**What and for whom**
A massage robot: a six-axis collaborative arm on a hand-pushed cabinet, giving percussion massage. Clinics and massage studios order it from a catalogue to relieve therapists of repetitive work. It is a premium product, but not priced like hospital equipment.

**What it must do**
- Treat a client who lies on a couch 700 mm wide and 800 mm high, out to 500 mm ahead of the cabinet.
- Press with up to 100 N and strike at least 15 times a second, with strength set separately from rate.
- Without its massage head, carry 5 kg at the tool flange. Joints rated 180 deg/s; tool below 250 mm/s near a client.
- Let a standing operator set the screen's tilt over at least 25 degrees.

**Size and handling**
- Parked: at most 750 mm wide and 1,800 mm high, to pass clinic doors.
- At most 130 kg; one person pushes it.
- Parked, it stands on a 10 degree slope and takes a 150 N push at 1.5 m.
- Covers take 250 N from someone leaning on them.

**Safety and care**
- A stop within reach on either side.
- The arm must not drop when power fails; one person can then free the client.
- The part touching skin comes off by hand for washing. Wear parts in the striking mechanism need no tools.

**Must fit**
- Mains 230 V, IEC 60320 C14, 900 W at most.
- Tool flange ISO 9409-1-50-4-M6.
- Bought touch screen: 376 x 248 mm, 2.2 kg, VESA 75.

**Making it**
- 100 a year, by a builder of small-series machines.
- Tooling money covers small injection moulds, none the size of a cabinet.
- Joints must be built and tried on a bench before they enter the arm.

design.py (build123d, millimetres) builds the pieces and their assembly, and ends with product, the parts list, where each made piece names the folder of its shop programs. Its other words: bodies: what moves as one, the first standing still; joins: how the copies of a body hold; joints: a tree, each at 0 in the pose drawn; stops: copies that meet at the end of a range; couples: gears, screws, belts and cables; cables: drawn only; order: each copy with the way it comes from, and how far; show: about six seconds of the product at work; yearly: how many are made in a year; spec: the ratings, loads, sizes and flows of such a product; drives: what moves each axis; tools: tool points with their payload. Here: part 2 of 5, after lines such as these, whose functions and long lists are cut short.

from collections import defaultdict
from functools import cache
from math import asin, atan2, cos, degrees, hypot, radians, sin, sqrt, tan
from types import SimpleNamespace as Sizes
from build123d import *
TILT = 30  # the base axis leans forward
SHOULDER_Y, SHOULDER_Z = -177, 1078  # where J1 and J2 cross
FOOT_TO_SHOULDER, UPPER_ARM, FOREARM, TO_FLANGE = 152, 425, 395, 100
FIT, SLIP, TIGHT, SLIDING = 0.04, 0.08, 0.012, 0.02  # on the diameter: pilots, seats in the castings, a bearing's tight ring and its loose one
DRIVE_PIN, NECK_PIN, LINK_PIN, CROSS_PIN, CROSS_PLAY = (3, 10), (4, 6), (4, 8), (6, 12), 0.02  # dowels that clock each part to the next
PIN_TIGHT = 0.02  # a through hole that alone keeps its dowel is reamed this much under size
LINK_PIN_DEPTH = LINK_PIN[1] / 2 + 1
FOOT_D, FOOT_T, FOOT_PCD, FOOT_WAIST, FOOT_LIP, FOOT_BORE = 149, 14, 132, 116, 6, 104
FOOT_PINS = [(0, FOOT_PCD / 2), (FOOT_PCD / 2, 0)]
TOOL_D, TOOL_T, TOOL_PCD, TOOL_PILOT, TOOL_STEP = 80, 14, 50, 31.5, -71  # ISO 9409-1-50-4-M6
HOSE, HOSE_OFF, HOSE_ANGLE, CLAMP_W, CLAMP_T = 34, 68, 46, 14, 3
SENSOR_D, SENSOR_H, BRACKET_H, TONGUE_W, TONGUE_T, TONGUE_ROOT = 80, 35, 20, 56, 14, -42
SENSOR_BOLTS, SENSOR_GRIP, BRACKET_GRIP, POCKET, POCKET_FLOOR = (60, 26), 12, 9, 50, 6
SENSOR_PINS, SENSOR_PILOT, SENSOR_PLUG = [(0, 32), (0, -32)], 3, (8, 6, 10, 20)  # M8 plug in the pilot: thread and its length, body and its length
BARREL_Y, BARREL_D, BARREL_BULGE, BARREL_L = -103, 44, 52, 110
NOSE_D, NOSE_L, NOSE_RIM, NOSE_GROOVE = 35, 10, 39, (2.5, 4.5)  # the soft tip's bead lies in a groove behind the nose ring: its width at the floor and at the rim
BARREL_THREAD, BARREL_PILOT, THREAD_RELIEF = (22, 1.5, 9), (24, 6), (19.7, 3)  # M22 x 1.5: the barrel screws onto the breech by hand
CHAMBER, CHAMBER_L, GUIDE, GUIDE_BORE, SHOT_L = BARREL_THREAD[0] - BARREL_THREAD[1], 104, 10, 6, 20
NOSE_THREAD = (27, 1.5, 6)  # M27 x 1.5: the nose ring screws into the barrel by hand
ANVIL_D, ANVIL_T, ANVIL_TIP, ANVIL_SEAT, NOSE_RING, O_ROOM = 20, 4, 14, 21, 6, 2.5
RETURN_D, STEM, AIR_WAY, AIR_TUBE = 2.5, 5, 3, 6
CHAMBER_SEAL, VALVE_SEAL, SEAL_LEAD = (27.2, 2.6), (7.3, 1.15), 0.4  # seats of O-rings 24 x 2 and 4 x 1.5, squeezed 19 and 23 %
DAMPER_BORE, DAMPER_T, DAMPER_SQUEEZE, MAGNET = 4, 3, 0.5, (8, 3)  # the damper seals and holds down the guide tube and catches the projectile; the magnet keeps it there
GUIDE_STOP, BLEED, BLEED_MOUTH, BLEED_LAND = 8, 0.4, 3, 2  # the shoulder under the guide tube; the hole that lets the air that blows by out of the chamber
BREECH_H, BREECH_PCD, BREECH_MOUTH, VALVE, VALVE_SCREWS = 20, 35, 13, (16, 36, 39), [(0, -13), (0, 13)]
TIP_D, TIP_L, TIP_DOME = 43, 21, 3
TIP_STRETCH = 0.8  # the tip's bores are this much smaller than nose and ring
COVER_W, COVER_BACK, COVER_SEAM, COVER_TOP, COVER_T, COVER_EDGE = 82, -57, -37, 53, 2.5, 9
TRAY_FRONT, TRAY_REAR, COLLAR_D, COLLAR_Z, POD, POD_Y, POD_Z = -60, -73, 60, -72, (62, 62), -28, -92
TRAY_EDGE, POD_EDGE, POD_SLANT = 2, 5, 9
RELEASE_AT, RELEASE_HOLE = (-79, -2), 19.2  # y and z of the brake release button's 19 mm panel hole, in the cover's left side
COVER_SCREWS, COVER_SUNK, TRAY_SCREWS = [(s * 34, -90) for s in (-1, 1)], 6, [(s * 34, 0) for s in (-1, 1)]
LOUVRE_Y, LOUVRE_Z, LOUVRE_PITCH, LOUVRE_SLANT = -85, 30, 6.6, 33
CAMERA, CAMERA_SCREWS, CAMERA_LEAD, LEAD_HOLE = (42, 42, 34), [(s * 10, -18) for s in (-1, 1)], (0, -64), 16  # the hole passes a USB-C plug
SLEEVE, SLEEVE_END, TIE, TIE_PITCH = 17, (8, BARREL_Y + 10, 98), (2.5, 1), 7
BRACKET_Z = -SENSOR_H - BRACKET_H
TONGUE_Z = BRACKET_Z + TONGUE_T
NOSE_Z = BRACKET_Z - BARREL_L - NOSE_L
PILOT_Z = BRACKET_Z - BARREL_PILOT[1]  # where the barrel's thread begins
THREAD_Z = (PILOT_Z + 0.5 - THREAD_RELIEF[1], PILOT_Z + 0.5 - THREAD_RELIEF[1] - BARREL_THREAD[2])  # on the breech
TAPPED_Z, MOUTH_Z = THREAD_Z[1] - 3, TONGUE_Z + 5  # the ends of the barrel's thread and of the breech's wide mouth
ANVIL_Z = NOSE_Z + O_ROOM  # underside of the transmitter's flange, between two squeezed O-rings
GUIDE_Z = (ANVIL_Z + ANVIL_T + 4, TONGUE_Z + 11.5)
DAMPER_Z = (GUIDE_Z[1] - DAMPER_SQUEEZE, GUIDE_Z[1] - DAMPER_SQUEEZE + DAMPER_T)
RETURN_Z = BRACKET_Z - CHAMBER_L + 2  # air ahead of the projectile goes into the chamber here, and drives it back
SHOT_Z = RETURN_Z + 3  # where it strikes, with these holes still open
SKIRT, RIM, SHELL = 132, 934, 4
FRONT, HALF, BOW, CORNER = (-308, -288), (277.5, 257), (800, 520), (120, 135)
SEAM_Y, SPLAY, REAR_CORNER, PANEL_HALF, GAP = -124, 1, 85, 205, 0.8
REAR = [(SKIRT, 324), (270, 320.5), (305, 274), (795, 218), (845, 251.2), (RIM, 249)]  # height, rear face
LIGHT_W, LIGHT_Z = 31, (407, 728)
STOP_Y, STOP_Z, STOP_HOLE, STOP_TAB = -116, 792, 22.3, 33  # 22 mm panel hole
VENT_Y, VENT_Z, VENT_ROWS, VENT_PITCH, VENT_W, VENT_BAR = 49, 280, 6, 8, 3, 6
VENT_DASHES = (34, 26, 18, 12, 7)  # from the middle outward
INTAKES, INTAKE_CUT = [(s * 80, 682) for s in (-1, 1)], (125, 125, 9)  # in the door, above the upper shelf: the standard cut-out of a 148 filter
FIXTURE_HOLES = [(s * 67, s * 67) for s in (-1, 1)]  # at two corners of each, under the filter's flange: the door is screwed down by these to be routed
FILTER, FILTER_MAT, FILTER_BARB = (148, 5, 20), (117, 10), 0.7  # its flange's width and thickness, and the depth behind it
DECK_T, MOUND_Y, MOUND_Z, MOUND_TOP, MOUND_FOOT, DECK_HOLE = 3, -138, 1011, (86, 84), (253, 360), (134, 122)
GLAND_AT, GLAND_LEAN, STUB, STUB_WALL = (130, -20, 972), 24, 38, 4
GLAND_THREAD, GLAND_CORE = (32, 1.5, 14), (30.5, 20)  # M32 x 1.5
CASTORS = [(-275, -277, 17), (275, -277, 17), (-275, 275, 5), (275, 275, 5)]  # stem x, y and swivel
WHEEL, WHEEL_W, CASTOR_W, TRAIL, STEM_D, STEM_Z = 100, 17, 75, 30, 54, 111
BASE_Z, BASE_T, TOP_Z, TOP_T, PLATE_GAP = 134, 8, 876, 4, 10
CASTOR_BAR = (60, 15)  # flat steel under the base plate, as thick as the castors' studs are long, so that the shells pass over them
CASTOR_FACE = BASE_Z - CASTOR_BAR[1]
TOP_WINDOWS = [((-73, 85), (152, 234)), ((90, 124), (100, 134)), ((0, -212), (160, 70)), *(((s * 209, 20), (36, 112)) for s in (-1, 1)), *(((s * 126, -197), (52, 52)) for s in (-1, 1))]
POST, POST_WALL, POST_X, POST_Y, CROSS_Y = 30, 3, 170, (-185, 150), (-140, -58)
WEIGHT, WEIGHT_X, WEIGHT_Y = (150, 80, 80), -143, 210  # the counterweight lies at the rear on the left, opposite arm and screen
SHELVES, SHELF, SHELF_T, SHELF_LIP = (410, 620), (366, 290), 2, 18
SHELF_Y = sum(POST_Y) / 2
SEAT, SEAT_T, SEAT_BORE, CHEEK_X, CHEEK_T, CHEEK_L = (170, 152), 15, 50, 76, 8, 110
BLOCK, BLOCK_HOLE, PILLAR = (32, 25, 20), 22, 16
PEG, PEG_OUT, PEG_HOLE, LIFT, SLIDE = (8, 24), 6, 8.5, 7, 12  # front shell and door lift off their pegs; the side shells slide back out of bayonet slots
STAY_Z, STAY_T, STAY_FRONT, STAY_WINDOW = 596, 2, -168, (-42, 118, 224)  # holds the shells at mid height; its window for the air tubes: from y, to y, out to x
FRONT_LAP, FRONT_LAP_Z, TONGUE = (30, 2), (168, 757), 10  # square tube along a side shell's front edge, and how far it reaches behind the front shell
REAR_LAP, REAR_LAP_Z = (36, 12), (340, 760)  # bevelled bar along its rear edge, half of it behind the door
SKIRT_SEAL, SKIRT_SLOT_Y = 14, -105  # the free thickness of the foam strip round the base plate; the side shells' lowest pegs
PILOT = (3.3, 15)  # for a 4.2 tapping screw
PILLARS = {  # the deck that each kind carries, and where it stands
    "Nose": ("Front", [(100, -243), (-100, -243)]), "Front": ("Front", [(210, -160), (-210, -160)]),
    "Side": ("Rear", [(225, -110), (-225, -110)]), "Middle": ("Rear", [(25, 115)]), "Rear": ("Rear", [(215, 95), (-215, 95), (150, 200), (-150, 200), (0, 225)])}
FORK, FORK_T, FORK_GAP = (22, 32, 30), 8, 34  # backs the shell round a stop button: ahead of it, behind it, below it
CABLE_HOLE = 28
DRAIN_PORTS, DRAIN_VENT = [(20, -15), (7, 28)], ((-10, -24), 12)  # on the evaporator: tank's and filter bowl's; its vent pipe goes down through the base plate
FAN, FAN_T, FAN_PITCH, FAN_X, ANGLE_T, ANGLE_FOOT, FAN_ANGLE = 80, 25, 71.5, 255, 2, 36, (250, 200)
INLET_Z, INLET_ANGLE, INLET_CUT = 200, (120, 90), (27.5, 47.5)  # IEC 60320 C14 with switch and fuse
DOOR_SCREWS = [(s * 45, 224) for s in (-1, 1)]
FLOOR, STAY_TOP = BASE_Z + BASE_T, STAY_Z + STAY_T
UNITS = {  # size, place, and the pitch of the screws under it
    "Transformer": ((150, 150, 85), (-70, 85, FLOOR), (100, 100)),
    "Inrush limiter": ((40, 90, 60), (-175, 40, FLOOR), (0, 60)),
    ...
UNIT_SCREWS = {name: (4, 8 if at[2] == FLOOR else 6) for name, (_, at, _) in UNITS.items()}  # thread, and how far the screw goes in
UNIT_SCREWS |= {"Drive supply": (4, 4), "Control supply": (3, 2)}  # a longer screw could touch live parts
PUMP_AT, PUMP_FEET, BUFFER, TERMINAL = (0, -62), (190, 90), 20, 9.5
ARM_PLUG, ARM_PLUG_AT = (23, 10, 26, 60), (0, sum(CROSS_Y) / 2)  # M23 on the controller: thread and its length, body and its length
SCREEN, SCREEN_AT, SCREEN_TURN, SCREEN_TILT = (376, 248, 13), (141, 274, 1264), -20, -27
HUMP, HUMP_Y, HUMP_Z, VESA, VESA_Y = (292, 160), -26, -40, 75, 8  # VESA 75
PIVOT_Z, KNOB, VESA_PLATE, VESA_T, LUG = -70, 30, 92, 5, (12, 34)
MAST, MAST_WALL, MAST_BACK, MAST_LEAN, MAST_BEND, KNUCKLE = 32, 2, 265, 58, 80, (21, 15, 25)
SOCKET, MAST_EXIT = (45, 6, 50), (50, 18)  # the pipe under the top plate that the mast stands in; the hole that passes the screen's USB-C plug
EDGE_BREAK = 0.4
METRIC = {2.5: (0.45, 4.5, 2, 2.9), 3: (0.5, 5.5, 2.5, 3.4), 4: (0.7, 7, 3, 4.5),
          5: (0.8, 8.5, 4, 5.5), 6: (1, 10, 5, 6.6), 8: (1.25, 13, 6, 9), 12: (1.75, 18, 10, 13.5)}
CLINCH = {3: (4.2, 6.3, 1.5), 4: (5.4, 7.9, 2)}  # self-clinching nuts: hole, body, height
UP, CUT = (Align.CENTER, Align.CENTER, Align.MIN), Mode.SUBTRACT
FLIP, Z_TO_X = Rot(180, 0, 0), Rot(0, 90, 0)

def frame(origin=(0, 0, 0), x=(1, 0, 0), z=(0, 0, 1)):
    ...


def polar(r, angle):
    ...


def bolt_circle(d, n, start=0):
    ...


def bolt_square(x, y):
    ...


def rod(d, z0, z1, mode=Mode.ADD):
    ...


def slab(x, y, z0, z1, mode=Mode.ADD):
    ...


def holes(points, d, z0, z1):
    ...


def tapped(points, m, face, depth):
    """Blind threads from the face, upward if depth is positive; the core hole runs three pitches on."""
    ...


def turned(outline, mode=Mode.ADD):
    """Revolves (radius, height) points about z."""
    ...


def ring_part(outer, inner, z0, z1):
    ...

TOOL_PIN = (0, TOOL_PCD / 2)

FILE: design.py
def make_force_sensor():
    with BuildPart() as sensor:
        rod(SENSOR_D, -SENSOR_H, 0)
        chamfer(sensor.edges().filter_by(GeomType.CIRCLE), 0.6)
        rod(TOOL_PILOT - FIT, 0, SENSOR_PILOT)
        rod(SENSOR_PLUG[0], SENSOR_PILOT - SENSOR_PLUG[1] - 1, SENSOR_PILOT, CUT)  # socket for the bus
        holes(bolt_circle(TOOL_PCD, 4, 45), METRIC[6][3], -SENSOR_H, 0)
        holes(bolt_circle(TOOL_PCD, 4, 45), 11, -SENSOR_H, -SENSOR_GRIP)
        with BuildSketch():
            with Locations(TOOL_PIN):
                SlotOverall(7, 6.04, rotation=90)
        extrude(amount=-7, mode=CUT)
        holes(bolt_square(*SENSOR_BOLTS), 5, -SENSOR_H, 9 - SENSOR_H)
        with BuildSketch(Plane.XY.offset(-SENSOR_H)):  # a hole and a slot for the bracket's dowels
            with Locations(SENSOR_PINS[0]):
                Circle((LINK_PIN[0] + FIT) / 2)
            with Locations(SENSOR_PINS[1]):
                SlotOverall(LINK_PIN[0] + 1, LINK_PIN[0] + FIT, rotation=90)
        extrude(amount=LINK_PIN_DEPTH, mode=CUT)
        with Locations(Pos(0, 0, -24) * Rot(0, 0, -18) * Z_TO_X):  # M8 service socket with its cap
            rod(9, SENSOR_D / 2 - 2, SENSOR_D / 2 + 3)
            rod(12, SENSOR_D / 2 + 3, SENSOR_D / 2 + 9)
    return sensor.part


def make_sensor_plug():
    thread, reach, body, length = SENSOR_PLUG
    with BuildPart() as plug:
        rod(body, 0, length)
        chamfer(plug.edges().sort_by(Axis.Z)[-1], 0.5)
        rod(thread, -reach, 0)
    return plug.part


def bracket_outline():
    with BuildSketch(mode=Mode.PRIVATE) as outline:
        Circle(SENSOR_D / 2)
        with Locations((0, BARREL_Y / 2)):
            SlotCenterToCenter(-BARREL_Y, TONGUE_W, rotation=90)
        fillet([v for v in outline.vertices() if -SENSOR_D / 2 < v.Y < -5], 9)
    return outline.sketch


BREECH_BOLTS = [(x, y + BARREL_Y) for x, y in bolt_circle(BREECH_PCD, 4, 45)]


def make_head_bracket():
    with BuildPart() as bracket:
        extrude(Pos(0, 0, BRACKET_Z) * bracket_outline(), amount=BRACKET_H, dir=(0, 0, 1))
        with Locations((0, TONGUE_ROOT - 100)):
            slab(200, 200, TONGUE_Z, -SENSOR_H, CUT)
        rod(POCKET, BRACKET_Z + POCKET_FLOOR, -SENSOR_H, CUT)
        holes(bolt_square(*SENSOR_BOLTS), METRIC[5][3], BRACKET_Z, -SENSOR_H)
        holes(bolt_square(*SENSOR_BOLTS), 9, BRACKET_Z, -SENSOR_H - BRACKET_GRIP)
        holes([(0, BARREL_Y)], BARREL_PILOT[0] + FIT, BRACKET_Z, TONGUE_Z)
        holes(BREECH_BOLTS, 4, BRACKET_Z, TONGUE_Z)
        holes(CAMERA_SCREWS, METRIC[3][3], BRACKET_Z, TONGUE_Z)
        holes([CAMERA_LEAD], LEAD_HOLE, BRACKET_Z, TONGUE_Z)
        holes(SENSOR_PINS, LINK_PIN[0] - PIN_TIGHT, BRACKET_Z, -SENSOR_H)
        tapped(TRAY_SCREWS, 3, BRACKET_Z, 8)
    return bracket.part


def barrel_arcs():
    """The waist and the bulge: three points on each arc."""
    r, z, bulge = BARREL_D / 2, BRACKET_Z, BARREL_BULGE / 2
    return [[(r, z - 35), (r + 0.6, z - 50), (r + 2.4, z - 65)], [(r + 2.4, z - 65), (bulge, z - 88), (TIP_D / 2 - 0.3, z - BARREL_L)]]


def nose_outline(less=0):
    """From the nose ring upward: the groove, its sloping flank, and the land."""
    floor, land = (NOSE_D - less) / 2, (NOSE_RIM - less) / 2
    return [(floor, NOSE_Z), (floor, NOSE_Z + NOSE_GROOVE[0]), (land, NOSE_Z + NOSE_GROOVE[1]), (land, NOSE_Z + NOSE_L)]


def barrel_mouth():
    """From the top face inward: the lead into the O-ring's seat, the seat, the pilot, and the step to the thread."""
    (seat, deep), pilot = CHAMBER_SEAL, (BARREL_PILOT[0] + FIT) / 2
    return [(seat / 2 + SEAL_LEAD, BRACKET_Z), (seat / 2, BRACKET_Z - SEAL_LEAD), (seat / 2, BRACKET_Z - deep), (pilot, BRACKET_Z - deep), (pilot, PILOT_Z), (BARREL_THREAD[0] / 2, PILOT_Z)]


def make_barrel():
    """It is its own hand nut: it comes off under the closed head, with guide tube, projectile and transmitter in it. Its O-ring keeps it from shaking loose."""
    waist, bulge = barrel_arcs()
    seat = ANVIL_Z + ANVIL_T + O_ROOM
    with BuildPart() as barrel:
        with BuildSketch(Plane.XZ):
            with BuildLine():
                Polyline((0, NOSE_Z), (0, BRACKET_Z), (BARREL_D / 2, BRACKET_Z), waist[0])
                ThreePointArc(*waist)
                ThreePointArc(*bulge)
                Polyline(bulge[2], *nose_outline()[::-1], (0, NOSE_Z))
            make_face()
        revolve(axis=Axis.Z)
        rod(CHAMBER, BRACKET_Z - CHAMBER_L, BRACKET_Z, CUT)
        turned([(0, BRACKET_Z), *barrel_mouth(), (BARREL_THREAD[0] / 2, TAPPED_Z), (0, TAPPED_Z)], CUT)
        rod(GUIDE + 0.1, GUIDE_Z[0], BRACKET_Z, CUT)
        rod(GUIDE_STOP, NOSE_Z, BRACKET_Z, CUT)
        rod(NOSE_THREAD[0] - NOSE_THREAD[1], NOSE_Z, seat, CUT)
        rod(NOSE_THREAD[0], NOSE_Z, NOSE_Z + NOSE_THREAD[2] + 1, CUT)
    return barrel.part


def breech_outline():
    """The damper stands 1 deep in the magnet's pocket, and has room to bulge in the guide tube's seat below it."""
    top, spigot, tube, air, mouth = TONGUE_Z + BREECH_H, (BARREL_PILOT[0] - FIT) / 2, GUIDE / 2 + 0.025, AIR_WAY / 2, BREECH_MOUTH / 2
    seal, seal_z, pocket, step, floor = VALVE_SEAL[0] / 2, top - VALVE_SEAL[1], MAGNET[0] / 2 + 0.1, DAMPER_Z[1] - 1, DAMPER_Z[1] + MAGNET[1]
    (start, end), major, neck, shoulder = THREAD_Z, BARREL_THREAD[0] / 2, THREAD_RELIEF[0] / 2, THREAD_Z[0] + THREAD_RELIEF[1]
    return [(air, seal_z), (seal, seal_z), (seal, top), (BARREL_D / 2, top), (BARREL_D / 2, TONGUE_Z), (spigot, TONGUE_Z), (spigot, shoulder + 0.5), (spigot - 0.5, shoulder),
            (neck, shoulder), (neck, start), (major, start), (major, end + 1), (major - 1, end), (mouth + 1, end), (mouth, end + 1), (mouth, MOUTH_Z), (tube, MOUTH_Z + 1.5),
            (tube, step), (pocket, step), (pocket, floor), (air, floor)]


BLEED_PLACE = Pos(0, BREECH_MOUTH / 2, MOUTH_Z - 2) * Rot(-90, 0, 0)  # on the wall of the breech's mouth, z pointing outward


def make_breech():
    with BuildPart() as breech:
        turned(breech_outline())
        holes(bolt_circle(BREECH_PCD, 4, 45), METRIC[4][3], TONGUE_Z, TONGUE_Z + BREECH_H)
        tapped(VALVE_SCREWS, 3, TONGUE_Z + BREECH_H, -7)
        with Locations(BLEED_PLACE):
            rod(BLEED, -1, BLEED_LAND, CUT)
            rod(BLEED_MOUTH, BLEED_LAND, BARREL_D / 2, CUT)
        with Locations(BLEED_PLACE * Pos(0, 0, BLEED_LAND) * FLIP):
            Cone(BLEED_MOUTH / 2, 0, 0.3 * BLEED_MOUTH, align=UP, mode=CUT)
    return breech.part


def make_damper():
    return ring_part(MAGNET[0], DAMPER_BORE, *DAMPER_Z)


def make_breech_magnet():
    return ring_part(MAGNET[0], AIR_WAY, DAMPER_Z[1], DAMPER_Z[1] + MAGNET[1])


def make_guide_tube():
    """It stands loose in the barrel, and is drawn out of it by hand with the damper on its end, to be changed with the projectile after a million shots."""
    with BuildPart() as tube:
        add(ring_part(GUIDE, GUIDE_BORE, *GUIDE_Z))
        with Locations(Pos(0, 0, RETURN_Z) * Z_TO_X):
            rod(RETURN_D, -GUIDE, GUIDE, CUT)
    return tube.part


def projectile_outline(stock=0):
    r, edge = GUIDE_BORE / 2 - 0.03 + stock, 0.4 + stock
    return [(0, SHOT_Z), (r - edge, SHOT_Z), (r, SHOT_Z + edge), (r, SHOT_Z + SHOT_L - edge), (r - edge, SHOT_Z + SHOT_L), (0, SHOT_Z + SHOT_L)]


def make_projectile():
    with BuildPart() as shot:
        turned(projectile_outline())
    return shot.part


TIP_FLOOR = NOSE_Z - NOSE_RING - 4


def transmitter_outline():
    r, stem, top = ANVIL_TIP / 2, STEM / 2, ANVIL_Z + ANVIL_T
    root = top + O_ROOM - 1
    return [(0, TIP_FLOOR), (r - 1, TIP_FLOOR), (r, TIP_FLOOR + 1), (r, ANVIL_Z - 0.5), (r + 0.5, ANVIL_Z), (ANVIL_D / 2, ANVIL_Z), (ANVIL_D / 2, top),
            (r + 0.5, top), (r, top + 0.5), (r, root), (stem + 1.5, root), (stem, root + 2), (stem, SHOT_Z - 0.4), (stem - 0.4, SHOT_Z), (0, SHOT_Z)]


def make_transmitter():
    with BuildPart() as anvil:
        turned(transmitter_outline())
    return anvil.part


def nose_ring_outline():
    """Its threaded collar goes up into the barrel, round the transmitter's flange and O-rings."""
    bore, seat, major, end, top = ANVIL_TIP / 2 + 0.1, ANVIL_SEAT / 2, NOSE_THREAD[0] / 2, NOSE_Z + NOSE_THREAD[2], ANVIL_Z + ANVIL_T + O_ROOM - 0.5
    neck = major - 1
    return [(bore, NOSE_Z - NOSE_RING), (NOSE_D / 2, NOSE_Z - NOSE_RING), (NOSE_RIM / 2, NOSE_Z - NOSE_RING + 2.5), (NOSE_RIM / 2, NOSE_Z - 0.3),
            (NOSE_RIM / 2 - 0.3, NOSE_Z), (neck, NOSE_Z), (neck, NOSE_Z + 1.5), (major, NOSE_Z + 1.5), (major, end - 1), (neck, end), (neck, top),
            (seat, top), (seat, NOSE_Z), (bore, NOSE_Z)]


def make_nose_ring():
    with BuildPart() as ring:
        turned(nose_ring_outline())
        with PolarLocations(NOSE_RIM / 2 + 0.8, 12):  # flutes for the fingers
            rod(3, NOSE_Z - NOSE_RING, NOSE_Z, CUT)
    return ring.part


def make_tip():
    """Its bead is stretched over the nose ring and hooks behind it with a square face; to be washed, it is peeled off from one side."""
    top, bore = NOSE_Z + NOSE_L, (NOSE_RIM - TIP_STRETCH) / 2
    with BuildPart() as tip:
        turned([(0, top - TIP_L - TIP_DOME), (11, top - TIP_L - TIP_DOME), (TIP_D / 2 - 5, top - TIP_L), (TIP_D / 2, top - TIP_L), (TIP_D / 2, top),
                *nose_outline(TIP_STRETCH)[::-1], (bore, NOSE_Z), (bore, TIP_FLOOR + 1.5), (14, TIP_FLOOR + 1.5), (11, TIP_FLOOR), (0, TIP_FLOOR)])
        fillet(tip.edges().filter_by(GeomType.CIRCLE).sort_by(SortBy.RADIUS)[-2:].sort_by(Axis.Z)[0], 2)
    return tip.part


SENSE_TUBE, SENSE_PORT = 4, Pos(-VALVE[0] / 2 - 3, -5, VALVE[2] - 12)


def make_shot_valve():
    with BuildPart() as valve:
        slab(VALVE[0], VALVE[1], 0, VALVE[2])
        holes(VALVE_SCREWS, METRIC[3][3], 0, VALVE[2])
        with Locations((0, -5), (0, 5)):  # push-in ports: supply and exhaust
            rod(9, VALVE[2], VALVE[2] + 10)
            rod(AIR_TUBE, VALVE[2], VALVE[2] + 10, CUT)
        with Locations(SENSE_PORT):  # the regulator senses the pressure here
            slab(8, 8, -6, 8)
            rod(SENSE_TUBE, 0, 8, CUT)
        rod(AIR_WAY, 0, 10, CUT)
    return valve.part


def make_camera():
    with BuildPart() as camera:
        with Locations((0, POD_Y)):
            slab(CAMERA[0], CAMERA[1], BRACKET_Z - CAMERA[2], BRACKET_Z)
            fillet(camera.edges().filter_by(Axis.Z), 5)
        with Locations((-9, POD_Y + 9)):
            rod(16, POD_Z + 0.5, BRACKET_Z - CAMERA[2])
        holes(CAMERA_SCREWS, 3, BRACKET_Z - 6, BRACKET_Z)
    return camera.part


def make_cable_tie():
    (width, t), r = TIE, SLEEVE / 2
    with BuildPart() as tie:
        add(ring_part(SLEEVE + 2 * t, SLEEVE, -width / 2, width / 2))
        with Locations((r + 1.8, 0)):
            slab(3.6, 5, -2.35, 2.35)
        fillet(tie.edges().filter_by(Axis.Z).group_by(Axis.X)[-1], 1)
    return tie.part


def cover_plan(inset=0):
    with BuildSketch(mode=Mode.PRIVATE) as plan:
        with Locations((0, BARREL_Y)):
            Circle(COVER_W / 2 - inset)
            Rectangle(COVER_W - 2 * inset, COVER_BACK - BARREL_Y - inset, align=(Align.CENTER, Align.MIN))
        fillet(plan.vertices().group_by(Axis.Y)[-1], COVER_EDGE + 1 - inset)
    return plan.sketch


RELEASE_PLACE = frame((-COVER_W / 2, *RELEASE_AT), x=(0, 0, 1), z=(-1, 0, 0))


def make_head_cover():
    foot = COVER_SEAM + 0.3
    with BuildPart() as cover:
        extrude(Pos(0, 0, foot) * cover_plan(), amount=COVER_TOP - foot)
        fillet(cover.edges().group_by(Axis.Z)[-1], COVER_EDGE)
        with BuildPart(mode=CUT) as room:
            extrude(Pos(0, 0, foot) * cover_plan(COVER_T), amount=COVER_TOP - COVER_T - foot)
            fillet(room.edges().group_by(Axis.Z)[-1], COVER_EDGE - COVER_T)
        with BuildSketch(Plane.XY.offset(COVER_TOP)):  # way in for the tubes and leads
            with Locations((0, BARREL_Y + 6)):
                RectangleRounded(60, 44, 16)
            with Locations((0, BARREL_Y + 20.5)):  # the bar that they are tied to
                Rectangle(60, 4, mode=CUT)
        extrude(amount=-COVER_T, mode=CUT)
        with BuildSketch(Plane.YZ):
            for k in range(8):
                with Locations((LOUVRE_Y, LOUVRE_Z - k * LOUVRE_PITCH)):
                    SlotOverall(19 if k % 2 else 34, 1.6, rotation=LOUVRE_SLANT)
        extrude(amount=COVER_W, mode=CUT)
        with Locations(RELEASE_PLACE):
            rod(RELEASE_HOLE, -COVER_T, 0, CUT)
        with Locations(*COVER_SCREWS):
            rod(10, foot, foot + 14)
            rod(2.3, foot, foot + 12, CUT)
    return cover.part


def make_head_tray():
    with BuildPart() as tray:
        extrude(Pos(0, 0, TRAY_FRONT) * cover_plan(), amount=COVER_SEAM - TRAY_FRONT)
        fillet(tray.edges().group_by(Axis.Z)[0], TRAY_EDGE)
        with BuildPart() as rear:
            with BuildSketch(Plane.XY.offset(TRAY_REAR)):
                Circle(COVER_W / 2 - 0.5)
                Rectangle(COVER_W - 1, -COVER_BACK + 14, align=(Align.CENTER, Align.MAX))
            extrude(amount=BRACKET_Z - TRAY_REAR)
            fillet(rear.edges().group_by(Axis.Z)[0], TRAY_EDGE)
        with BuildPart() as pod:
            for z, ahead in ((POD_Z, 0), (TRAY_REAR + 3, POD_SLANT)):  # its front wall slants
                with BuildSketch(Plane.XY.offset(z)):
                    with Locations((0, POD_Y - ahead / 2)):
                        RectangleRounded(POD[0], POD[1] + ahead, 10)
            loft()
            fillet(pod.edges().group_by(Axis.Z)[0], POD_EDGE)
        with BuildPart() as boss:
            with Locations((0, BARREL_Y)):
                rod(COLLAR_D, COLLAR_Z, TRAY_FRONT)
            fillet(boss.edges().sort_by(Axis.Z)[0], TRAY_EDGE)
        with Locations((0, BARREL_Y)):
            rod(BARREL_BULGE + 1, COLLAR_Z, COVER_SEAM, CUT)
        extrude(Pos(0, 0, TRAY_FRONT + COVER_T) * cover_plan(COVER_T), amount=30, mode=CUT)
        with Locations((0, COVER_BACK)):  # the bracket's tongue comes through the back wall
            slab(TONGUE_W + 1, 12, BRACKET_Z, COVER_SEAM, CUT)
        with Locations((0, POD_Y)):
            slab(POD[0] - 10, POD[1] - 10, POD_Z + COVER_T, BRACKET_Z, CUT)
        rod(POD[0] - 4, TRAY_REAR + COVER_T, BRACKET_Z, CUT)
        with Locations((0, COVER_BACK)):  # the camera's lead
            slab(16, 23, TRAY_REAR + COVER_T, BRACKET_Z, CUT)
        holes([(-9, POD_Y + 9)], 17, POD_Z, POD_Z + COVER_T)
        with Locations(*COVER_SCREWS):
            rod(10, TRAY_FRONT + 1, COVER_SEAM + 0.3)
            rod(3.2, TRAY_FRONT, COVER_SEAM + 0.3, CUT)
            rod(6.2, TRAY_FRONT, TRAY_FRONT + COVER_SUNK, CUT)
        holes(TRAY_SCREWS, METRIC[3][3], TRAY_REAR, BRACKET_Z)
        holes(TRAY_SCREWS, 6.2, TRAY_REAR, TRAY_REAR + 4)
    return tray.part


# ======== Cabinet shells
def at_height(pair, z):
    return pair[0] + (pair[1] - pair[0]) * (z - SKIRT) / (RIM - SKIRT)


def side_x(y, z):
    return at_height(HALF, z) + (y - SEAM_Y) * tan(radians(SPLAY))


def rear_y(z, inset=0):
    """The rear face at a height: the straight runs of REAR, rounded where they meet."""
    def straight(h):
        k = max([0] + [i for i in range(len(REAR) - 1) if h >= REAR[i][0]])
        (a, p), (b, q) = REAR[k:k + 2]
        return p + (q - p) * (h - a) / (b - a)
    slope = sum((straight(z + d + 18) - straight(z + d - 18)) / 36 for d in range(-18, 19, 3)) / 13
    return sum(straight(z + 3 * d) * (12 - abs(d)) for d in range(-11, 12)) / 144 - inset * hypot(1, slope)


def corner_centre(z):
    """Of the right front corner, which is tangent to the bow and to the side."""
    bow, corner = at_height(BOW, z), at_height(CORNER, z)
    y = at_height(FRONT, z) + corner
    for _ in range(6):
        x = side_x(y, z) - corner / cos(radians(SPLAY))
        y = at_height(FRONT, z) + bow - sqrt((bow - corner) ** 2 - x * x)
    return x, y


def plan(z, inset=0, nose=True, tail=True):
    """The cabinet's outline at a height. Without nose or tail it ends square there."""
    bow, corner, rear, s, c = at_height(BOW, z) - inset, at_height(CORNER, z) - inset, REAR_CORNER - inset, sin(radians(SPLAY)), cos(radians(SPLAY))
    front, back = at_height(FRONT, z) + inset, rear_y(z, inset) if tail else 0
    x, y = corner_centre(z)
    on_bow, on_side = (x * bow / (bow - corner), front + bow - (front + bow - y) * bow / (bow - corner)), (x + corner * c, y - corner * s)
    rear_x = side_x(back - rear, z) - REAR_CORNER / c
    start = on_side if nose else (side_x(SEAM_Y - 40, z) - inset / c, SEAM_Y - 40)
    end = (rear_x + rear * c, back - rear - rear * s) if tail else (side_x(0, z) - inset / c, 0)

    def left(p):
        return -p[0], p[1]
    with BuildSketch(mode=Mode.PRIVATE) as outline:
        with BuildLine():
            if nose:
                RadiusArc(left(on_side), left(on_bow), -corner)
                RadiusArc(left(on_bow), on_bow, -bow)
                RadiusArc(on_bow, on_side, -corner)
            else:
                Line(left(start), start)
            Line(start, end)
            if tail:
                RadiusArc(end, (rear_x, back), -rear)
                Line((rear_x, back), (-rear_x, back))
                RadiusArc((-rear_x, back), left(end), -rear)
            else:
                Line(end, left(end))
            Line(left(end), left(start))
        make_face()
    return outline.sketch


@cache
def front_body(inset, past=20):
    with BuildPart() as body:
        loft([Pos(0, 0, z) * plan(z, inset, tail=False) for z in (SKIRT - past, RIM + past)], ruled=True)
    return body.part


@cache
def rear_body(inset, past=20):
    with BuildPart() as body:
        loft([Pos(0, 0, z) * plan(z, inset, nose=False) for z in (SKIRT - past + k * (RIM - SKIRT + 2 * past) / 46 for k in range(47))])
    return body.part


def stop_tab(grow):
    """Seen from the side: all that lies ahead of the seam, with the tab round the stop button."""
    with BuildSketch(mode=Mode.PRIVATE) as tab:
        with Locations((SEAM_Y + grow, (SKIRT + RIM) / 2)):
            Rectangle(300, RIM, align=(Align.MAX, Align.CENTER))
        with Locations((STOP_Y - 4, STOP_Z)):
            Circle(STOP_TAB + grow)
        fillet([v for v in tab.vertices() if abs(v.Y - STOP_Z) < 2 * STOP_TAB and v.X < STOP_Y], 8 - grow)
    return tab.sketch


def trim_height():
    split(bisect_by=Plane.XY.offset(BASE_Z + 2), keep=Keep.TOP)  # clear of the castor bars
    split(bisect_by=Plane.XY.offset(RIM), keep=Keep.BOTTOM)


def make_front_shell():
    with BuildPart() as shell:
        add(front_body(0))
        add(front_body(SHELL), mode=CUT)
        trim_height()
        extrude(Plane.YZ * stop_tab(-GAP / 2), amount=400, both=True, mode=Mode.INTERSECT)
        with BuildSketch(Plane.YZ):
            with Locations((STOP_Y, STOP_Z)):
                Circle(STOP_HOLE / 2 + 0.1)
        extrude(amount=400, both=True, mode=CUT)
        with BuildSketch(Plane.XZ):
            with Locations((0, sum(LIGHT_Z) / 2)):
                SlotOverall(LIGHT_Z[1] - LIGHT_Z[0], LIGHT_W, rotation=90)
        extrude(amount=400, mode=CUT)
    return shell.part

def vent_slots():
    """(y, z, length) of each slot: dashes that shorten toward the round ends of the field."""
    slots = []
    for row in range(VENT_ROWS):
        z, y = (row - (VENT_ROWS - 1) / 2) * VENT_PITCH, 0
        for k, dash in enumerate(VENT_DASHES[:-1] if row in (0, VENT_ROWS - 1) else VENT_DASHES):
            y += k and (VENT_DASHES[k - 1] + dash) / 2 + VENT_BAR
            slots += [(VENT_Y + s * y, VENT_Z + z, dash) for s in ((-1, 1) if k else (1,))]
    return slots


@cache
def rear_wall():
    with BuildPart() as wall:
        add(rear_body(0))
        add(rear_body(SHELL), mode=CUT)
        trim_height()
    return wall.part


@cache
def make_right_shell():
    with BuildPart() as shell:
        add(rear_wall())
        split(bisect_by=Plane.YZ.offset(PANEL_HALF + GAP / 2), keep=Keep.TOP)
        extrude(Plane.YZ * stop_tab(GAP / 2), amount=400, mode=CUT)
        with BuildSketch(Plane.YZ):
            for dash in VENT_DASHES:
                with Locations(*[slot[:2] for slot in vent_slots() if slot[2] == dash]):
                    SlotOverall(dash, VENT_W)
        extrude(amount=400, mode=CUT)
    return shell.part


def make_left_shell():
    with BuildPart() as shell:
        add(mirror(make_right_shell(), Plane.YZ, mode=Mode.PRIVATE))
    return shell.part


INLET_WINDOW = (64, 68, 8)
DOOR_LEAN = (rear_y(REAR_LAP_Z[0]) - rear_y(REAR_LAP_Z[1])) / (REAR_LAP_Z[1] - REAR_LAP_Z[0])


def intake_place(x, z):
    return frame((x, rear_y(z), z), x=-X, z=(0, 1, DOOR_LEAN))


def make_rear_panel():  # the service door
    with BuildPart() as panel:
        add(rear_wall())
        with Locations((0, 300, SKIRT - 10)):
            Box(2 * PANEL_HALF - GAP, 400, RIM, align=UP, mode=Mode.INTERSECT)
        with BuildSketch(Plane.XZ):
            with Locations((0, INLET_Z)):
                RectangleRounded(*INLET_WINDOW)
            with Locations(*DOOR_SCREWS):
                Circle(METRIC[4][3] / 2)
        extrude(amount=-400, mode=CUT)
        with BuildSketch(*[Plane(intake_place(x, z)) for x, z in INTAKES]):
            RectangleRounded(*INTAKE_CUT)
            with Locations(*FIXTURE_HOLES):
                Circle(METRIC[4][3] / 2)
        extrude(amount=2 * SHELL, both=True, mode=CUT)
    return panel.part


def make_intake_filter():  # its louvred front unclips from outside for a new mat; front and frame are drawn as one
    (flange, t, depth), (mat, mat_t), body = FILTER, FILTER_MAT, INTAKE_CUT[0] - 0.8
    with BuildPart() as housing:
        with BuildSketch():
            RectangleRounded(flange, flange, 6)
            with GridLocations(mat / 2, 9, 2, 13):
                Rectangle(mat / 2 - 4, 5.5, mode=CUT)
        extrude(amount=t)
        with BuildSketch():
            RectangleRounded(body, body, INTAKE_CUT[2])
            RectangleRounded(body - 3.2, body - 3.2, INTAKE_CUT[2] - 1.6, mode=CUT)
        extrude(amount=-depth)
        with GridLocations(0, 30, 1, 4):  # bars behind the mat
            slab(body - 2, 2, -mat_t - 3, -mat_t)
        for turn in (0, 180):  # sprung barbs catch behind the door
            with Locations(Rot(0, 0, turn) * Pos(body / 2, 0, 0)):
                with GridLocations(0, 14, 1, 2):
                    slab(6, 1, 2 - depth, -SHELL + 1, CUT)
                slab(6, 14, 1 - SHELL, 2 - SHELL, CUT)
            with BuildSketch(Plane(Rot(90, 0, 0))):
                side = 1 if turn else -1
                Polygon(*[(side * x, z) for x, z in ((body / 2 - 1, -SHELL), (INTAKE_CUT[0] / 2 + FILTER_BARB, -SHELL), (body / 2 - 1, -SHELL - 8))][::-side], align=None)
            extrude(amount=6, both=True)
    return housing.part


def make_filter_mat():
    mat, t = FILTER_MAT
    with BuildPart() as pad:
        with BuildSketch():
            RectangleRounded(mat + 4, mat + 4, INTAKE_CUT[2] - 1.6)
        extrude(amount=-t)
    return pad.part


def front_lap_place(side):
    """At the middle of the lap's lower end: x inward, z up along the seam."""
    y, z = SEAM_Y - TONGUE + FRONT_LAP[0] / 2, FRONT_LAP_Z[0]
    return Pos(side * (side_x(y, z) - SHELL - 0.1), y, z) * Rot(0, 0, 90 + side * (90 - SPLAY)) * Rot(0, degrees(atan2(WALL_LEAN, 1)), 0) * Pos(FRONT_LAP[0] / 2, 0, 0)


def make_front_lap():
    width, wall = FRONT_LAP
    with BuildPart() as lap:
        with BuildSketch():
            RectangleRounded(width, width, wall + 1)
            RectangleRounded(width - 2 * wall, width - 2 * wall, 1, mode=CUT)
        extrude(amount=FRONT_LAP_Z[1] - FRONT_LAP_Z[0])
    return lap.part


LAP_RADIUS = REAR_CORNER - SHELL - 0.05


def rear_corner(z, side):
    """The centre of a rear corner's inside."""
    y = rear_y(z, SHELL) - REAR_CORNER + SHELL
    return Vector(side * (side_x(y, z) - REAR_CORNER), y, z)


def rear_lap_place(side):
    """At the crown of the lap's lower end: x inward, z up along the corner."""
    low, high = (rear_corner(z, side) for z in REAR_LAP_Z)
    out = Vector(*polar(1, degrees(asin((PANEL_HALF - abs(low.X + high.X) / 2) / LAP_RADIUS)))[::-1])
    out, up = Vector(side * out.X, out.Y), (high - low).normalized()
    return frame(low + out * LAP_RADIUS, x=up * up.dot(out) - out, z=up)


def rear_lap_outline():
    """Three flats follow the corner's curve."""
    width, t = REAR_LAP
    return [(t, -width / 2), (t, width / 2), *((round(y * y / (2 * LAP_RADIUS), 1) + 0.05, y) for y in (width / 2, width / 6, -width / 6, -width / 2))]


def make_rear_lap():
    with BuildPart() as lap:
        with BuildSketch():
            Polygon(*rear_lap_outline(), align=None)
        extrude(amount=REAR_LAP_Z[1] - REAR_LAP_Z[0])
    return lap.part


# ---- Deck
def mound(angle):
    """Along a ray from the arm: the edge of the mound's top, and its foot."""
    c, s = polar(1, angle)
    side, back, front = *MOUND_FOOT, MOUND_Y - FRONT[1] - 5
    foot = 1 / hypot(c / side, s / back) if s > 0 else 1 / (abs(c / side) ** 2.6 + abs(s / front) ** 2.6) ** (1 / 2.6)
    return 1 / hypot(c / MOUND_TOP[0], s / MOUND_TOP[1]), foot


def deck_z(x, y, inset=0):
    """The deck's height: a top square to the base axis, and a hollow flank that runs out level at the rim."""
    if inset:
        gx, gy = (deck_z(x + 3, y) - deck_z(x - 3, y)) / 6, (deck_z(x, y + 3) - deck_z(x, y - 3)) / 6
        return deck_z(x, y) - inset * sqrt(1 + gx * gx + gy * gy)
    reach, angle = hypot(x, y - MOUND_Y), degrees(atan2(y - MOUND_Y, x))
    edge, foot = mound(angle)

    def sharp(r):
        top = MOUND_Z + min(r, edge) * sin(radians(angle)) * tan(radians(TILT))
        return top if r < edge else RIM + 1 + (top - RIM - 1) * max(0, (foot - r) / (foot - edge)) ** 2.1
    return sum(sharp(reach + d) * (16 - abs(d)) for d in range(-15, 16)) / 256


DECK_RINGS = [*range(40, 160, 8), *range(160, 280, 15), *range(280, 521, 30)]


def deck_body(side):
    """Lofted round the arm through sections along rays."""
    with BuildPart() as body:
        for k in range(-1, 38):
            c, s = polar(1, 5 * k - (180 if side == "Front" else 0))
            with BuildSketch(Plane((0, MOUND_Y, 0), x_dir=(c, s, 0), z_dir=(s, -c, 0))):
                with BuildLine():
                    over, under = ([Vector(r, deck_z(r * c, MOUND_Y + r * s, inset)) for r in DECK_RINGS] for inset in (0, DECK_T))
                    add([Edge.make_spline(points, parameters=DECK_RINGS) for points in (over, under)])
                    Line(over[0], under[0])
                    Line(over[-1], under[-1])
                make_face()
        loft()
    return body.part


SCREEN_FRAME = Pos(SCREEN_AT) * Rot(0, 0, SCREEN_TURN) * Rot(SCREEN_TILT, 0, 0)
PIVOT = (SCREEN_FRAME * Pos(0, VESA_Y, PIVOT_Z)).position
MAST_FOOT = TOP_Z - SOCKET[2]
MAST_FRAME = Pos(PIVOT.X, PIVOT.Y, MAST_FOOT) * Rot(0, 0, SCREEN_TURN) * Pos(0, -MAST_BACK, 0)
MAST_AT = (MAST_FRAME.position.X, MAST_FRAME.position.Y)
SOCKET_FRAME = MAST_FRAME * Rot(0, 0, -90) * Pos((MAST - SOCKET[0]) / 2 + SOCKET[1], 0, 0)  # its screws face the door, and press the mast against its far wall
GLAND_HOLE = (GLAND_AT[0] - 7, GLAND_AT[1]), 58


def deck_plan(side):
    with BuildSketch(mode=Mode.PRIVATE) as outline:
        add(plan(RIM, SHELL + GAP))
        with Locations((0, MOUND_Y + (GAP if side == "Rear" else -GAP) / 2)):
            Rectangle(600, 500, align=(Align.CENTER, Align.MIN if side == "Rear" else Align.MAX), mode=Mode.INTERSECT)
        with Locations((0, MOUND_Y)):
            SlotOverall(*DECK_HOLE, mode=CUT)
        with Locations(MAST_AT):
            Circle(MAST / 2 + 2, mode=CUT)
        with Locations(GLAND_HOLE[0]):
            Circle(GLAND_HOLE[1] / 2, mode=CUT)
    return outline.sketch


def make_deck(side):
    with BuildPart() as deck:
        add(deck_body(side))
        extrude(Pos(0, 0, TOP_Z) * deck_plan(side), amount=250, dir=(0, 0, 1), mode=Mode.INTERSECT)
    return deck.part


def pillar_top(x, y):
    """Height, slope and downhill heading of the deck's underside over a pillar."""
    gx, gy = (deck_z(x + 6, y, DECK_T) - deck_z(x - 6, y, DECK_T)) / 12, (deck_z(x, y + 6, DECK_T) - deck_z(x, y - 6, DECK_T)) / 12
    return deck_z(x, y, DECK_T) - TOP_Z - TOP_T - 0.12, degrees(atan2(hypot(gx, gy), 1)), degrees(atan2(-gy, -gx))


def make_pillar(kind):
    height, slope, _ = pillar_top(*PILLARS[kind][1][0])
    with BuildPart() as pillar:
        rod(PILLAR, 0, height + 10)
        split(bisect_by=Plane(Pos(0, 0, height) * Rot(0, slope, 0)), keep=Keep.BOTTOM)
        rod(PILOT[0], 0, PILOT[1], CUT)
    return pillar.part


WALL_LEAN = (HALF[0] - HALF[1]) / (RIM - SKIRT)


def make_shell_block(peg=False, lean=WALL_LEAN):  # screwed to the base plate, or hung in a plate by its peg, and bonded to the shell while it stands there
    with BuildPart() as block:
        with BuildSketch(Plane.XZ):
            Polygon((0, 0), (BLOCK[0], 0), (BLOCK[0], BLOCK[2]), (lean * BLOCK[2], BLOCK[2]), align=None)
        extrude(amount=BLOCK[1] / 2, both=True)
        holes([(BLOCK_HOLE, 0)], PEG[0] + 0.1 if peg else METRIC[4][3], 0, BLOCK[2])
    return block.part


def flank_block(z, side):
    """Just ahead of the seam, or of its lap, where the front shell's corner runs into its flank."""
    edge = SEAM_Y - 1.5 - TONGUE * (z == STAY_TOP)
    (cx, cy), r, ends = corner_centre(z), at_height(CORNER, z) - SHELL, (edge - BLOCK[1], edge)
    a, b = (cx + sqrt(r * r - (y - cy) ** 2) if y < cy else side_x(y, z) - SHELL for y in ends)
    return Pos(side * ((a + b) / 2 - 0.1), sum(ends) / 2, z) * Rot(0, 0, 90 + side * (90 - degrees(atan2(b - a, BLOCK[1]))))


def block_places(z):
    """By shell: where its blocks stand on a plate at that height, x pointing inward, and how each is held."""
    bow, low = at_height(BOW, z) - SHELL, z == FLOOR
    turn, sides = degrees(asin(70 / bow)), ((SKIRT_SLOT_Y, "slot"), (195, "screw")) if low else ((-60, "slot"), (140, "slot"))
    return {"Front shell": [(Pos(0, at_height(FRONT, z) + SHELL + bow, z) * Rot(0, 0, 90 + s * turn) * Pos(0.25 - bow, 0, 0), "hole") for s in (-1, 1) if z != STAY_TOP]
            + [(flank_block(z, s), "screw" if low else "hole") for s in (-1, 1)],
            "Right shell": [(Pos(side_x(y, z) - SHELL - 0.1, y, z) * Rot(0, 0, 180 - SPLAY), held) for y, held in sides],
            "Left shell": [(Pos(SHELL + 0.1 - side_x(y, z), y, z) * Rot(0, 0, SPLAY), held) for y, held in sides],
            "Rear panel": [(Pos(x, rear_y(z, SHELL) - 0.05, z) * Rot(0, 0, -90), "hole") for x in (-160, 160)]}


def block_holes(z, how):
    return [tuple((place * Pos(BLOCK_HOLE, 0, 0)).position)[:2] for places in block_places(z).values() for place, held in places if held == how]


def plate_plan(z):
    """A plate's outline, with the holes and bayonet slots for the shells' pegs."""
    with BuildSketch(mode=Mode.PRIVATE) as outline:
        add(plan(z, SHELL + PLATE_GAP))
        with Locations(*block_holes(z, "hole")):
            Circle(PEG_HOLE / 2, mode=CUT)
        for x, y in block_holes(z, "slot"):
            SlotCenterPoint((x, y + SLIDE / 2), (x, y), PEG_HOLE, mode=CUT)
            SlotCenterPoint((1.1 * x, y + SLIDE), (x, y + SLIDE), PEG_HOLE, mode=CUT)
    return outline.sketch


LIGHT_MIDDLE = sum(LIGHT_Z) / 2
LIGHT_LEAN = degrees(atan2(FRONT[1] - FRONT[0], RIM - SKIRT))
LIGHT_FRAME = Pos(0, at_height(FRONT, LIGHT_MIDDLE) + SHELL + 0.55, LIGHT_MIDDLE) * Rot(-90 - LIGHT_LEAN, 0, 0)
DIFFUSER = (LIGHT_W + 18, LIGHT_Z[1] - LIGHT_Z[0] + 18, 3)


def make_diffuser():
    with BuildPart() as pane:
        with BuildSketch():
            RectangleRounded(*DIFFUSER[:2], 6)
        extrude(amount=DIFFUSER[2])
    return pane.part


def make_light_bar():
    with BuildPart() as bar:
        slab(24, 300, DIFFUSER[2], DIFFUSER[2] + 10)
        slab(20, 296, DIFFUSER[2], DIFFUSER[2] + 7, CUT)
        with GridLocations(0, 24, 1, 12):
            slab(5, 5, DIFFUSER[2] + 5.5, DIFFUSER[2] + 7)
    return bar.part


def make_stop_body():
    with BuildPart() as body:
        rod(29.5, 0, 4)
        rod(22, -SHELL - 12, 0)
        rod(12, 4, 14)
    return body.part


def make_stop_contacts():
    with BuildPart() as block:
        rod(29, -SHELL - 12, -SHELL)
        slab(30, 36, -47, -SHELL - 12)
        rod(22, -SHELL - 13, -SHELL, CUT)
    return block.part


def make_stop_head():
    with BuildPart() as head:
        rod(31, 11, 19)
        fillet(head.edges().sort_by(Axis.Z)[-1], 3)
        turned([(0, 18.3), (9, 18.3), (10.5, 19), (0, 19)], CUT)
        rod(24, 8, 11)
        rod(12.1, 8, 14, CUT)
    return head.part


def make_release_body():  # 19 mm panel button
    with BuildPart() as body:
        rod(22, 0, 2)
        chamfer(body.edges().sort_by(Axis.Z)[-1], 0.8)
        rod(19, -16, 0)
        rod(17, -30, 0)
        with GridLocations(4.75, 0, 3, 1):
            slab(0.5, 2.8, -37, -30)
        with Locations(Pos(0, 0, -35) * Z_TO_X):
            rod(1.2, -6, 6, CUT)
        rod(14.7, -3.1, 2, CUT)
    return body.part


def make_release_button():
    with BuildPart() as button:
        rod(14.5, -0.5, 2.3)
        fillet(button.edges().sort_by(Axis.Z)[-1], 0.25)
    return button.part


def make_release_nut():
    with BuildPart() as nut:
        with BuildSketch(Plane.XY.offset(-2)):
            RegularPolygon(11, 6, major_radius=False)
            Circle(19.08 / 2, mode=CUT)
        extrude(amount=-3)
    return nut.part


# ======== Castors: the stem's axis is z, the wheels trail toward +y
def make_castor_stem():
    with BuildPart() as stem:
        rod(STEM_D, STEM_Z, CASTOR_FACE)
        rod(12, CASTOR_FACE, CASTOR_FACE + 15)
        rod(14, STEM_Z - 30, STEM_Z)
    return stem.part


AXLE = Pos(0, TRAIL, WHEEL / 2) * Z_TO_X


def make_castor_hood():
    gap = CASTOR_W - 2 * WHEEL_W - 2
    with BuildPart() as hood:
        for z, wide, deep, y in ((30, gap - 3, 36, -2), (55, gap + 3, 44, -2), (85, STEM_D - 2, STEM_D - 2, 0), (STEM_Z - 0.2, STEM_D, STEM_D, 0)):
            with BuildSketch(Plane.XY.offset(z)):
                with Locations((0, y)):
                    RectangleRounded(wide, deep, wide / 2 - (8 if z < 60 else 3))
        loft()
        with Locations(AXLE):
            rod(WHEEL - 24, -gap / 2 + 1, gap / 2 - 1)
            for s in (-1, 1):
                rod(WHEEL + 2, s * gap / 2, s * CASTOR_W, CUT)
            rod(10.2, -gap, gap, CUT)
        with BuildPart() as pedal:
            with Locations(Pos(0, -19, 33) * Rot(38, 0, 0)):
                Box(gap - 5, 36, 12)
            fillet(pedal.edges(), 4)
            with Locations(Pos(0, -19, 33) * Rot(38, 0, 0) * Pos(0, -4, 0)):
                rod(20, 4.5, 8, CUT)
        rod(14.2, STEM_Z - 30.2, STEM_Z, CUT)
    return hood.part


def make_castor_wheels():
    with BuildPart() as wheels:
        rod(10, -CASTOR_W / 2 + 2, CASTOR_W / 2 - 2)
        for s in (-1, 1):
            turned([(0, s * (CASTOR_W / 2 - WHEEL_W)), (WHEEL / 2 - 6, s * (CASTOR_W / 2 - WHEEL_W)), (WHEEL / 2 - 6, s * (CASTOR_W / 2 - 0.5)), (WHEEL / 2 - 10, s * (CASTOR_W / 2 + 1)),
                    (22, s * (CASTOR_W / 2 + 1)), (19, s * (CASTOR_W / 2 - 1)), (0, s * (CASTOR_W / 2 - 1))])
    return wheels.part


def make_castor_tyre():
    with BuildPart() as tyre:
        rod(WHEEL, -WHEEL_W / 2, WHEEL_W / 2)
        fillet(tyre.edges().filter_by(GeomType.CIRCLE), 4)
        rod(WHEEL - 12, -WHEEL_W, WHEEL_W, CUT)
    return tyre.part


# ======== Frame
SHOULDER = Pos(0, SHOULDER_Y, SHOULDER_Z) * Rot(TILT, 0, 0)
SEAT_FRAME = SHOULDER * Pos(0, 0, -FOOT_TO_SHOULDER - SEAT_T)
STUB_L = (GLAND_AT[2] - TOP_Z - TOP_T) / cos(radians(GLAND_LEAN))
GLAND_FRAME = Pos(GLAND_AT) * Rot(0, GLAND_LEAN, 0)
STUB_AT = tuple((GLAND_FRAME * Pos(0, 0, -STUB_L - 4)).position)[:2]
SHELF_SCREWS = bolt_square(2 * POST_X, 220)
FAN_FRAMES = [Pos(s * FAN_X, VENT_Y, FLOOR) * Rot(0, 0, -s * (90 + SPLAY)) for s in (-1, 1)]
INLET_Y = round(rear_y(FLOOR + INLET_ANGLE[1], SHELL) - 0.15, 1)  # the door closes against this angle
INLET_FRAME = Pos(0, INLET_Y, FLOOR)
FAN_SCREWS = [(s * FAN_PITCH / 2, VENT_Z - FLOOR + s * FAN_PITCH / 2) for s in (-1, 1)]
INLET_SCREWS = [(s * 20, INLET_Z - FLOOR) for s in (-1, 1)]
ANGLES = {  # size, the screws in its foot, and the clinch nuts in its upright by their thread
    "Fan": (FAN_ANGLE, [(s * 90, 12 - ANGLE_FOOT) for s in (-1, 1)], {4: FAN_SCREWS}),
    "Inlet": (INLET_ANGLE, [(s * 30, 12 - ANGLE_FOOT) for s in (-1, 1)], {3: INLET_SCREWS, 4: [(x, z - FLOOR) for x, z in DOOR_SCREWS]})}
EARTH_AT = [(-75 - 20 * k, 285) for k in range(4)]  # from the inlet; to the compressor and the two supplies
ANGLE_TAPS = [tuple((f * Pos(x, y, 0)).position)[:2] for kind, frames in (("Fan", FAN_FRAMES), ("Inlet", [INLET_FRAME])) for f in frames for x, y in ANGLES[kind][1]]
PUMP_TAPS = [(PUMP_AT[0] + x, PUMP_AT[1] + y) for x, y in bolt_square(*PUMP_FEET)]
BASE_TAPS = [(ANGLE_TAPS + EARTH_AT + block_holes(FLOOR, "screw"), 4), (PUMP_TAPS, 6)]


def unit_holes(level):
    """(points, diameter) under each unit that stands at that level."""
    return [([(at[0] + x, at[1] + y) for x, y in bolt_square(*pitch)], METRIC[UNIT_SCREWS[name][0]][3]) for name, (_, at, pitch) in UNITS.items() if at[2] == level]


VENT_AT = tuple(a + b for a, b in zip(UNITS["Evaporator"][1], DRAIN_VENT[0]))
VENT_HOLE = DRAIN_VENT[1] + 1


def base_plan():
    with BuildSketch(mode=Mode.PRIVATE) as outline:
        add(plate_plan(FLOOR))
        with Locations(VENT_AT):
            Circle(VENT_HOLE / 2, mode=CUT)
    return outline.sketch


def make_skirt_seal(keep):
    """As the shells squeeze it against the base plate's edge; the side shells' pegs pass between its two lengths."""
    with BuildPart() as seal:
        extrude(Pos(0, 0, BASE_Z) * (plan(FLOOR, SHELL) - plan(FLOOR, SHELL + PLATE_GAP)), amount=BASE_T, dir=(0, 0, 1))
        split(bisect_by=Plane((0, SKIRT_SLOT_Y + SLIDE + (PEG_HOLE if keep is Keep.TOP else -PEG_HOLE) / 2, 0), z_dir=(0, 1, 0)), keep=keep)
    return seal.part


def stay_plan():
    """The right one. It is welded to the upper shelf rail and the rear post, takes the pegs of three shells, and backs both laps."""
    rail, (start, end, out) = POST_X + POST / 2, STAY_WINDOW
    with BuildSketch(mode=Mode.PRIVATE) as region:
        with Locations((rail, STAY_FRONT)):
            Rectangle(100, 420, align=(Align.MIN, Align.MIN))
        with Locations((rail - POST - 10, POST_Y[1] + POST / 2)):
            Rectangle(100, 100, align=(Align.MIN, Align.MIN))
    with BuildSketch(mode=Mode.PRIVATE) as outline:
        add(plate_plan(STAY_TOP))
        add(region.sketch, mode=Mode.INTERSECT)
        with Locations((out, start)):
            RectangleRounded(100, end - start, 10, align=(Align.MAX, Align.MIN), mode=CUT)
        for place, z, depth, length, shift in ((front_lap_place(1), FRONT_LAP_Z[0], FRONT_LAP[0] / 2, FRONT_LAP[0] + SLIDE + 2, -SLIDE / 2), (rear_lap_place(1), REAR_LAP_Z[0], REAR_LAP[1], 2 * REAR_LAP[0], 0)):
            at = Plane(place * Pos(depth + 0.6, shift, STAY_TOP - z))
            with Locations(Pos(at.origin.X, at.origin.Y) * Rot(0, 0, degrees(atan2(at.x_dir.Y, at.x_dir.X)))):
                RectangleRounded(40, length, 1, align=(Align.MAX, Align.CENTER), mode=CUT)
    return outline.sketch


def make_stay():
    with BuildPart() as stay:
        extrude(stay_plan(), amount=STAY_T, dir=(0, 0, 1))
    return stay.part


def make_base_plate():
    with BuildPart() as plate:
        extrude(base_plan(), amount=BASE_T, dir=(0, 0, 1))
        for points, m in BASE_TAPS:
            holes(points, m, 0, BASE_T)
        chamfer(plate.faces().filter_by(Plane.XY).edges(), EDGE_BREAK)
        for points, d in unit_holes(FLOOR):
            holes(points, d, 0, BASE_T)
    return plate.part


def make_counterweight():
    with BuildPart() as bar:
        slab(*WEIGHT[:2], 0, WEIGHT[2])
    return bar.part


def make_castor_bar():
    reach, (width, t) = CASTORS[1][0], CASTOR_BAR
    with BuildPart() as bar:
        with BuildSketch():
            SlotCenterToCenter(2 * reach, width)
        extrude(amount=t)
        chamfer(bar.faces().filter_by(Plane.XY).edges(), EDGE_BREAK)
        holes([(-reach, 0), (reach, 0)], 12, 0, t)
    return bar.part


def top_plan():
    with BuildSketch(mode=Mode.PRIVATE) as outline:
        add(plate_plan(TOP_Z + TOP_T))
        for at, size in TOP_WINDOWS:
            with Locations(at):
                RectangleRounded(*size, 15, mode=CUT)
        with Locations(ARM_PLUG_AT):
            SlotOverall(90, 44, mode=CUT)
        with Locations(STUB_AT):
            Circle(CABLE_HOLE / 2, mode=CUT)
        with Locations(tuple(SOCKET_FRAME.position)[:2]):
            Circle(SOCKET[0] / 2 - SOCKET[1] + 0.5, mode=CUT)
    return outline.sketch


PILLAR_SPOTS = [spot for _, spots in PILLARS.values() for spot in spots]


def make_top_plate():
    with BuildPart() as plate:
        extrude(top_plan(), amount=TOP_T, dir=(0, 0, 1))
        holes(PILLAR_SPOTS, METRIC[4][3], 0, TOP_T)
    return plate.part


POST_L, RAIL_L, CROSS_L = TOP_Z - FLOOR, POST_Y[1] - POST_Y[0] - POST, 2 * POST_X - POST
RAIL_TAPS = [(0, y) for x, y in SHELF_SCREWS if x > 0]


def make_box_tube(length, taps=()):
    """Square tube along y."""
    with BuildPart() as tube:
        with BuildSketch(Plane.XZ):
            RectangleRounded(POST, POST, POST_WALL + 1)
            RectangleRounded(POST - 2 * POST_WALL, POST - 2 * POST_WALL, 1, mode=CUT)
        extrude(amount=length / 2, both=True)
        if taps:
            holes(taps, 3, 0, POST / 2)
    return tube.part


def cheek_plan():
    """x is the product's y, y is the height over the top plate."""
    a, b = [(SEAT_FRAME * Pos(0, s * CHEEK_L / 2, 0)).position for s in (-1, 1)]
    floor = TOP_Z + TOP_T
    with BuildSketch(mode=Mode.PRIVATE) as outline:
        Polygon((a.Y - 12, 0), (b.Y + 2, 0), (b.Y, b.Z - floor), (a.Y, a.Z - floor), align=None)
    return outline.sketch


def make_cheek():
    with BuildPart() as cheek:
        extrude(cheek_plan(), amount=CHEEK_T, dir=(0, 0, 1))
    return cheek.part


def fork_plan():
    """About the stop button: x to the rear, y up. It opens to the front, where the shell comes from, and lets it lift."""
    ahead, behind, below = FORK
    with BuildSketch(mode=Mode.PRIVATE) as outline:
        with Locations((-ahead, -below)):
            RectangleRounded(ahead + behind, below + TOP_Z + TOP_T - 0.5 - STOP_Z, 3, align=(Align.MIN, Align.MIN))
        with Locations((FORK_GAP / 2, LIFT / 2)):
            RectangleRounded(2 * (ahead + FORK_GAP), FORK_GAP + LIFT, FORK_GAP / 2, align=(Align.MAX, Align.CENTER), mode=CUT)
    return outline.sketch


def make_stop_fork():
    with BuildPart() as fork:
        extrude(fork_plan(), amount=FORK_T, dir=(0, 0, 1))
    return fork.part


def seat_plan():
    with BuildSketch(mode=Mode.PRIVATE) as outline:
        RectangleRounded(*SEAT, 20)
        Circle(SEAT_BORE / 2, mode=CUT)
    return outline.sketch


def make_seat():
    with BuildPart() as seat:
        extrude(seat_plan(), amount=SEAT_T)
        holes(bolt_circle(FOOT_PCD, 4, 45), 8, 0, SEAT_T)
        holes(FOOT_PINS, PEG[0] - PIN_TIGHT, 0, SEAT_T)
    return seat.part


def make_hose_stub():
    with BuildPart() as stub:
        add(ring_part(STUB, STUB - 2 * STUB_WALL, -STUB_L - 20, 0))
        split(bisect_by=Plane(Pos(0, 0, -STUB_L) * Rot(0, -GLAND_LEAN, 0)), keep=Keep.TOP)
        rod(GLAND_CORE[0], -GLAND_CORE[1], 0, CUT)
        rod(GLAND_THREAD[0], -GLAND_THREAD[2], 0, CUT)
    return stub.part


def make_gland():
    with BuildPart() as gland:
        rod(GLAND_THREAD[0], -12, 0)
        rod(43, 0, 11)
        rod(46, 11, 32)
        fillet(gland.edges().sort_by(Axis.Z)[-1], 3)
        with PolarLocations(23, 12):
            slab(3, 5, 12, 27)
        rod(HOSE + 0.5, 6, 32, CUT)
        rod(26, -12, 6, CUT)
    return gland.part


def shelf_holes(level):
    return [(SHELF_SCREWS, 3.8), *(([(x, y - SHELF_Y) for x, y in points], d) for points, d in unit_holes(level + SHELF_T))]


def make_shelf(level):
    with BuildPart() as shelf:
        with BuildSketch(Plane.YZ) as section:
            with Locations((0, SHELF_LIP / 2)):
                Rectangle(SHELF[1], SHELF_LIP)
            fillet(section.vertices().group_by(Axis.Y)[0], 2 * SHELF_T)
            with Locations((0, SHELF_T + SHELF_LIP)):
                RectangleRounded(SHELF[1] - 2 * SHELF_T, 2 * SHELF_LIP, SHELF_T, mode=CUT)
        extrude(amount=SHELF[0] / 2, both=True)
        for points, d in shelf_holes(level):
            holes(points, d, 0, SHELF_T)
    return shelf.part


def angle_window(kind):
    """In the upright of an angle: x across, y up."""
    with BuildSketch(mode=Mode.PRIVATE) as window:
        with Locations((0, (VENT_Z if kind == "Fan" else INLET_Z) - FLOOR)):
            if kind == "Fan":
                Circle(FAN / 2 - 2)
            else:
                RectangleRounded(*INLET_CUT, 1)
    return window.sketch


def make_angle(kind):
    """Its upright's outer face is y = 0, its foot points to -y."""
    (width, height), foot, nuts = ANGLES[kind]
    with BuildPart() as angle:
        with BuildSketch(Plane.YZ) as section:
            Rectangle(ANGLE_FOOT, height, align=(Align.MAX, Align.MIN))
            fillet(section.vertices().group_by(Axis.X)[-1].sort_by(Axis.Y)[0], 2 * ANGLE_T)
            with Locations((-ANGLE_T, ANGLE_T)):
                RectangleRounded(2 * ANGLE_FOOT, 2 * height, ANGLE_T, align=(Align.MAX, Align.MIN), mode=CUT)
        extrude(amount=width / 2, both=True)
        holes(foot, METRIC[4][3], 0, ANGLE_T)
        extrude(Plane.XZ * angle_window(kind), amount=ANGLE_T, mode=CUT)
        with Locations(Plane.XZ):
            for m, points in nuts.items():
                holes(points, CLINCH[m][0], 0, ANGLE_T)
    return angle.part
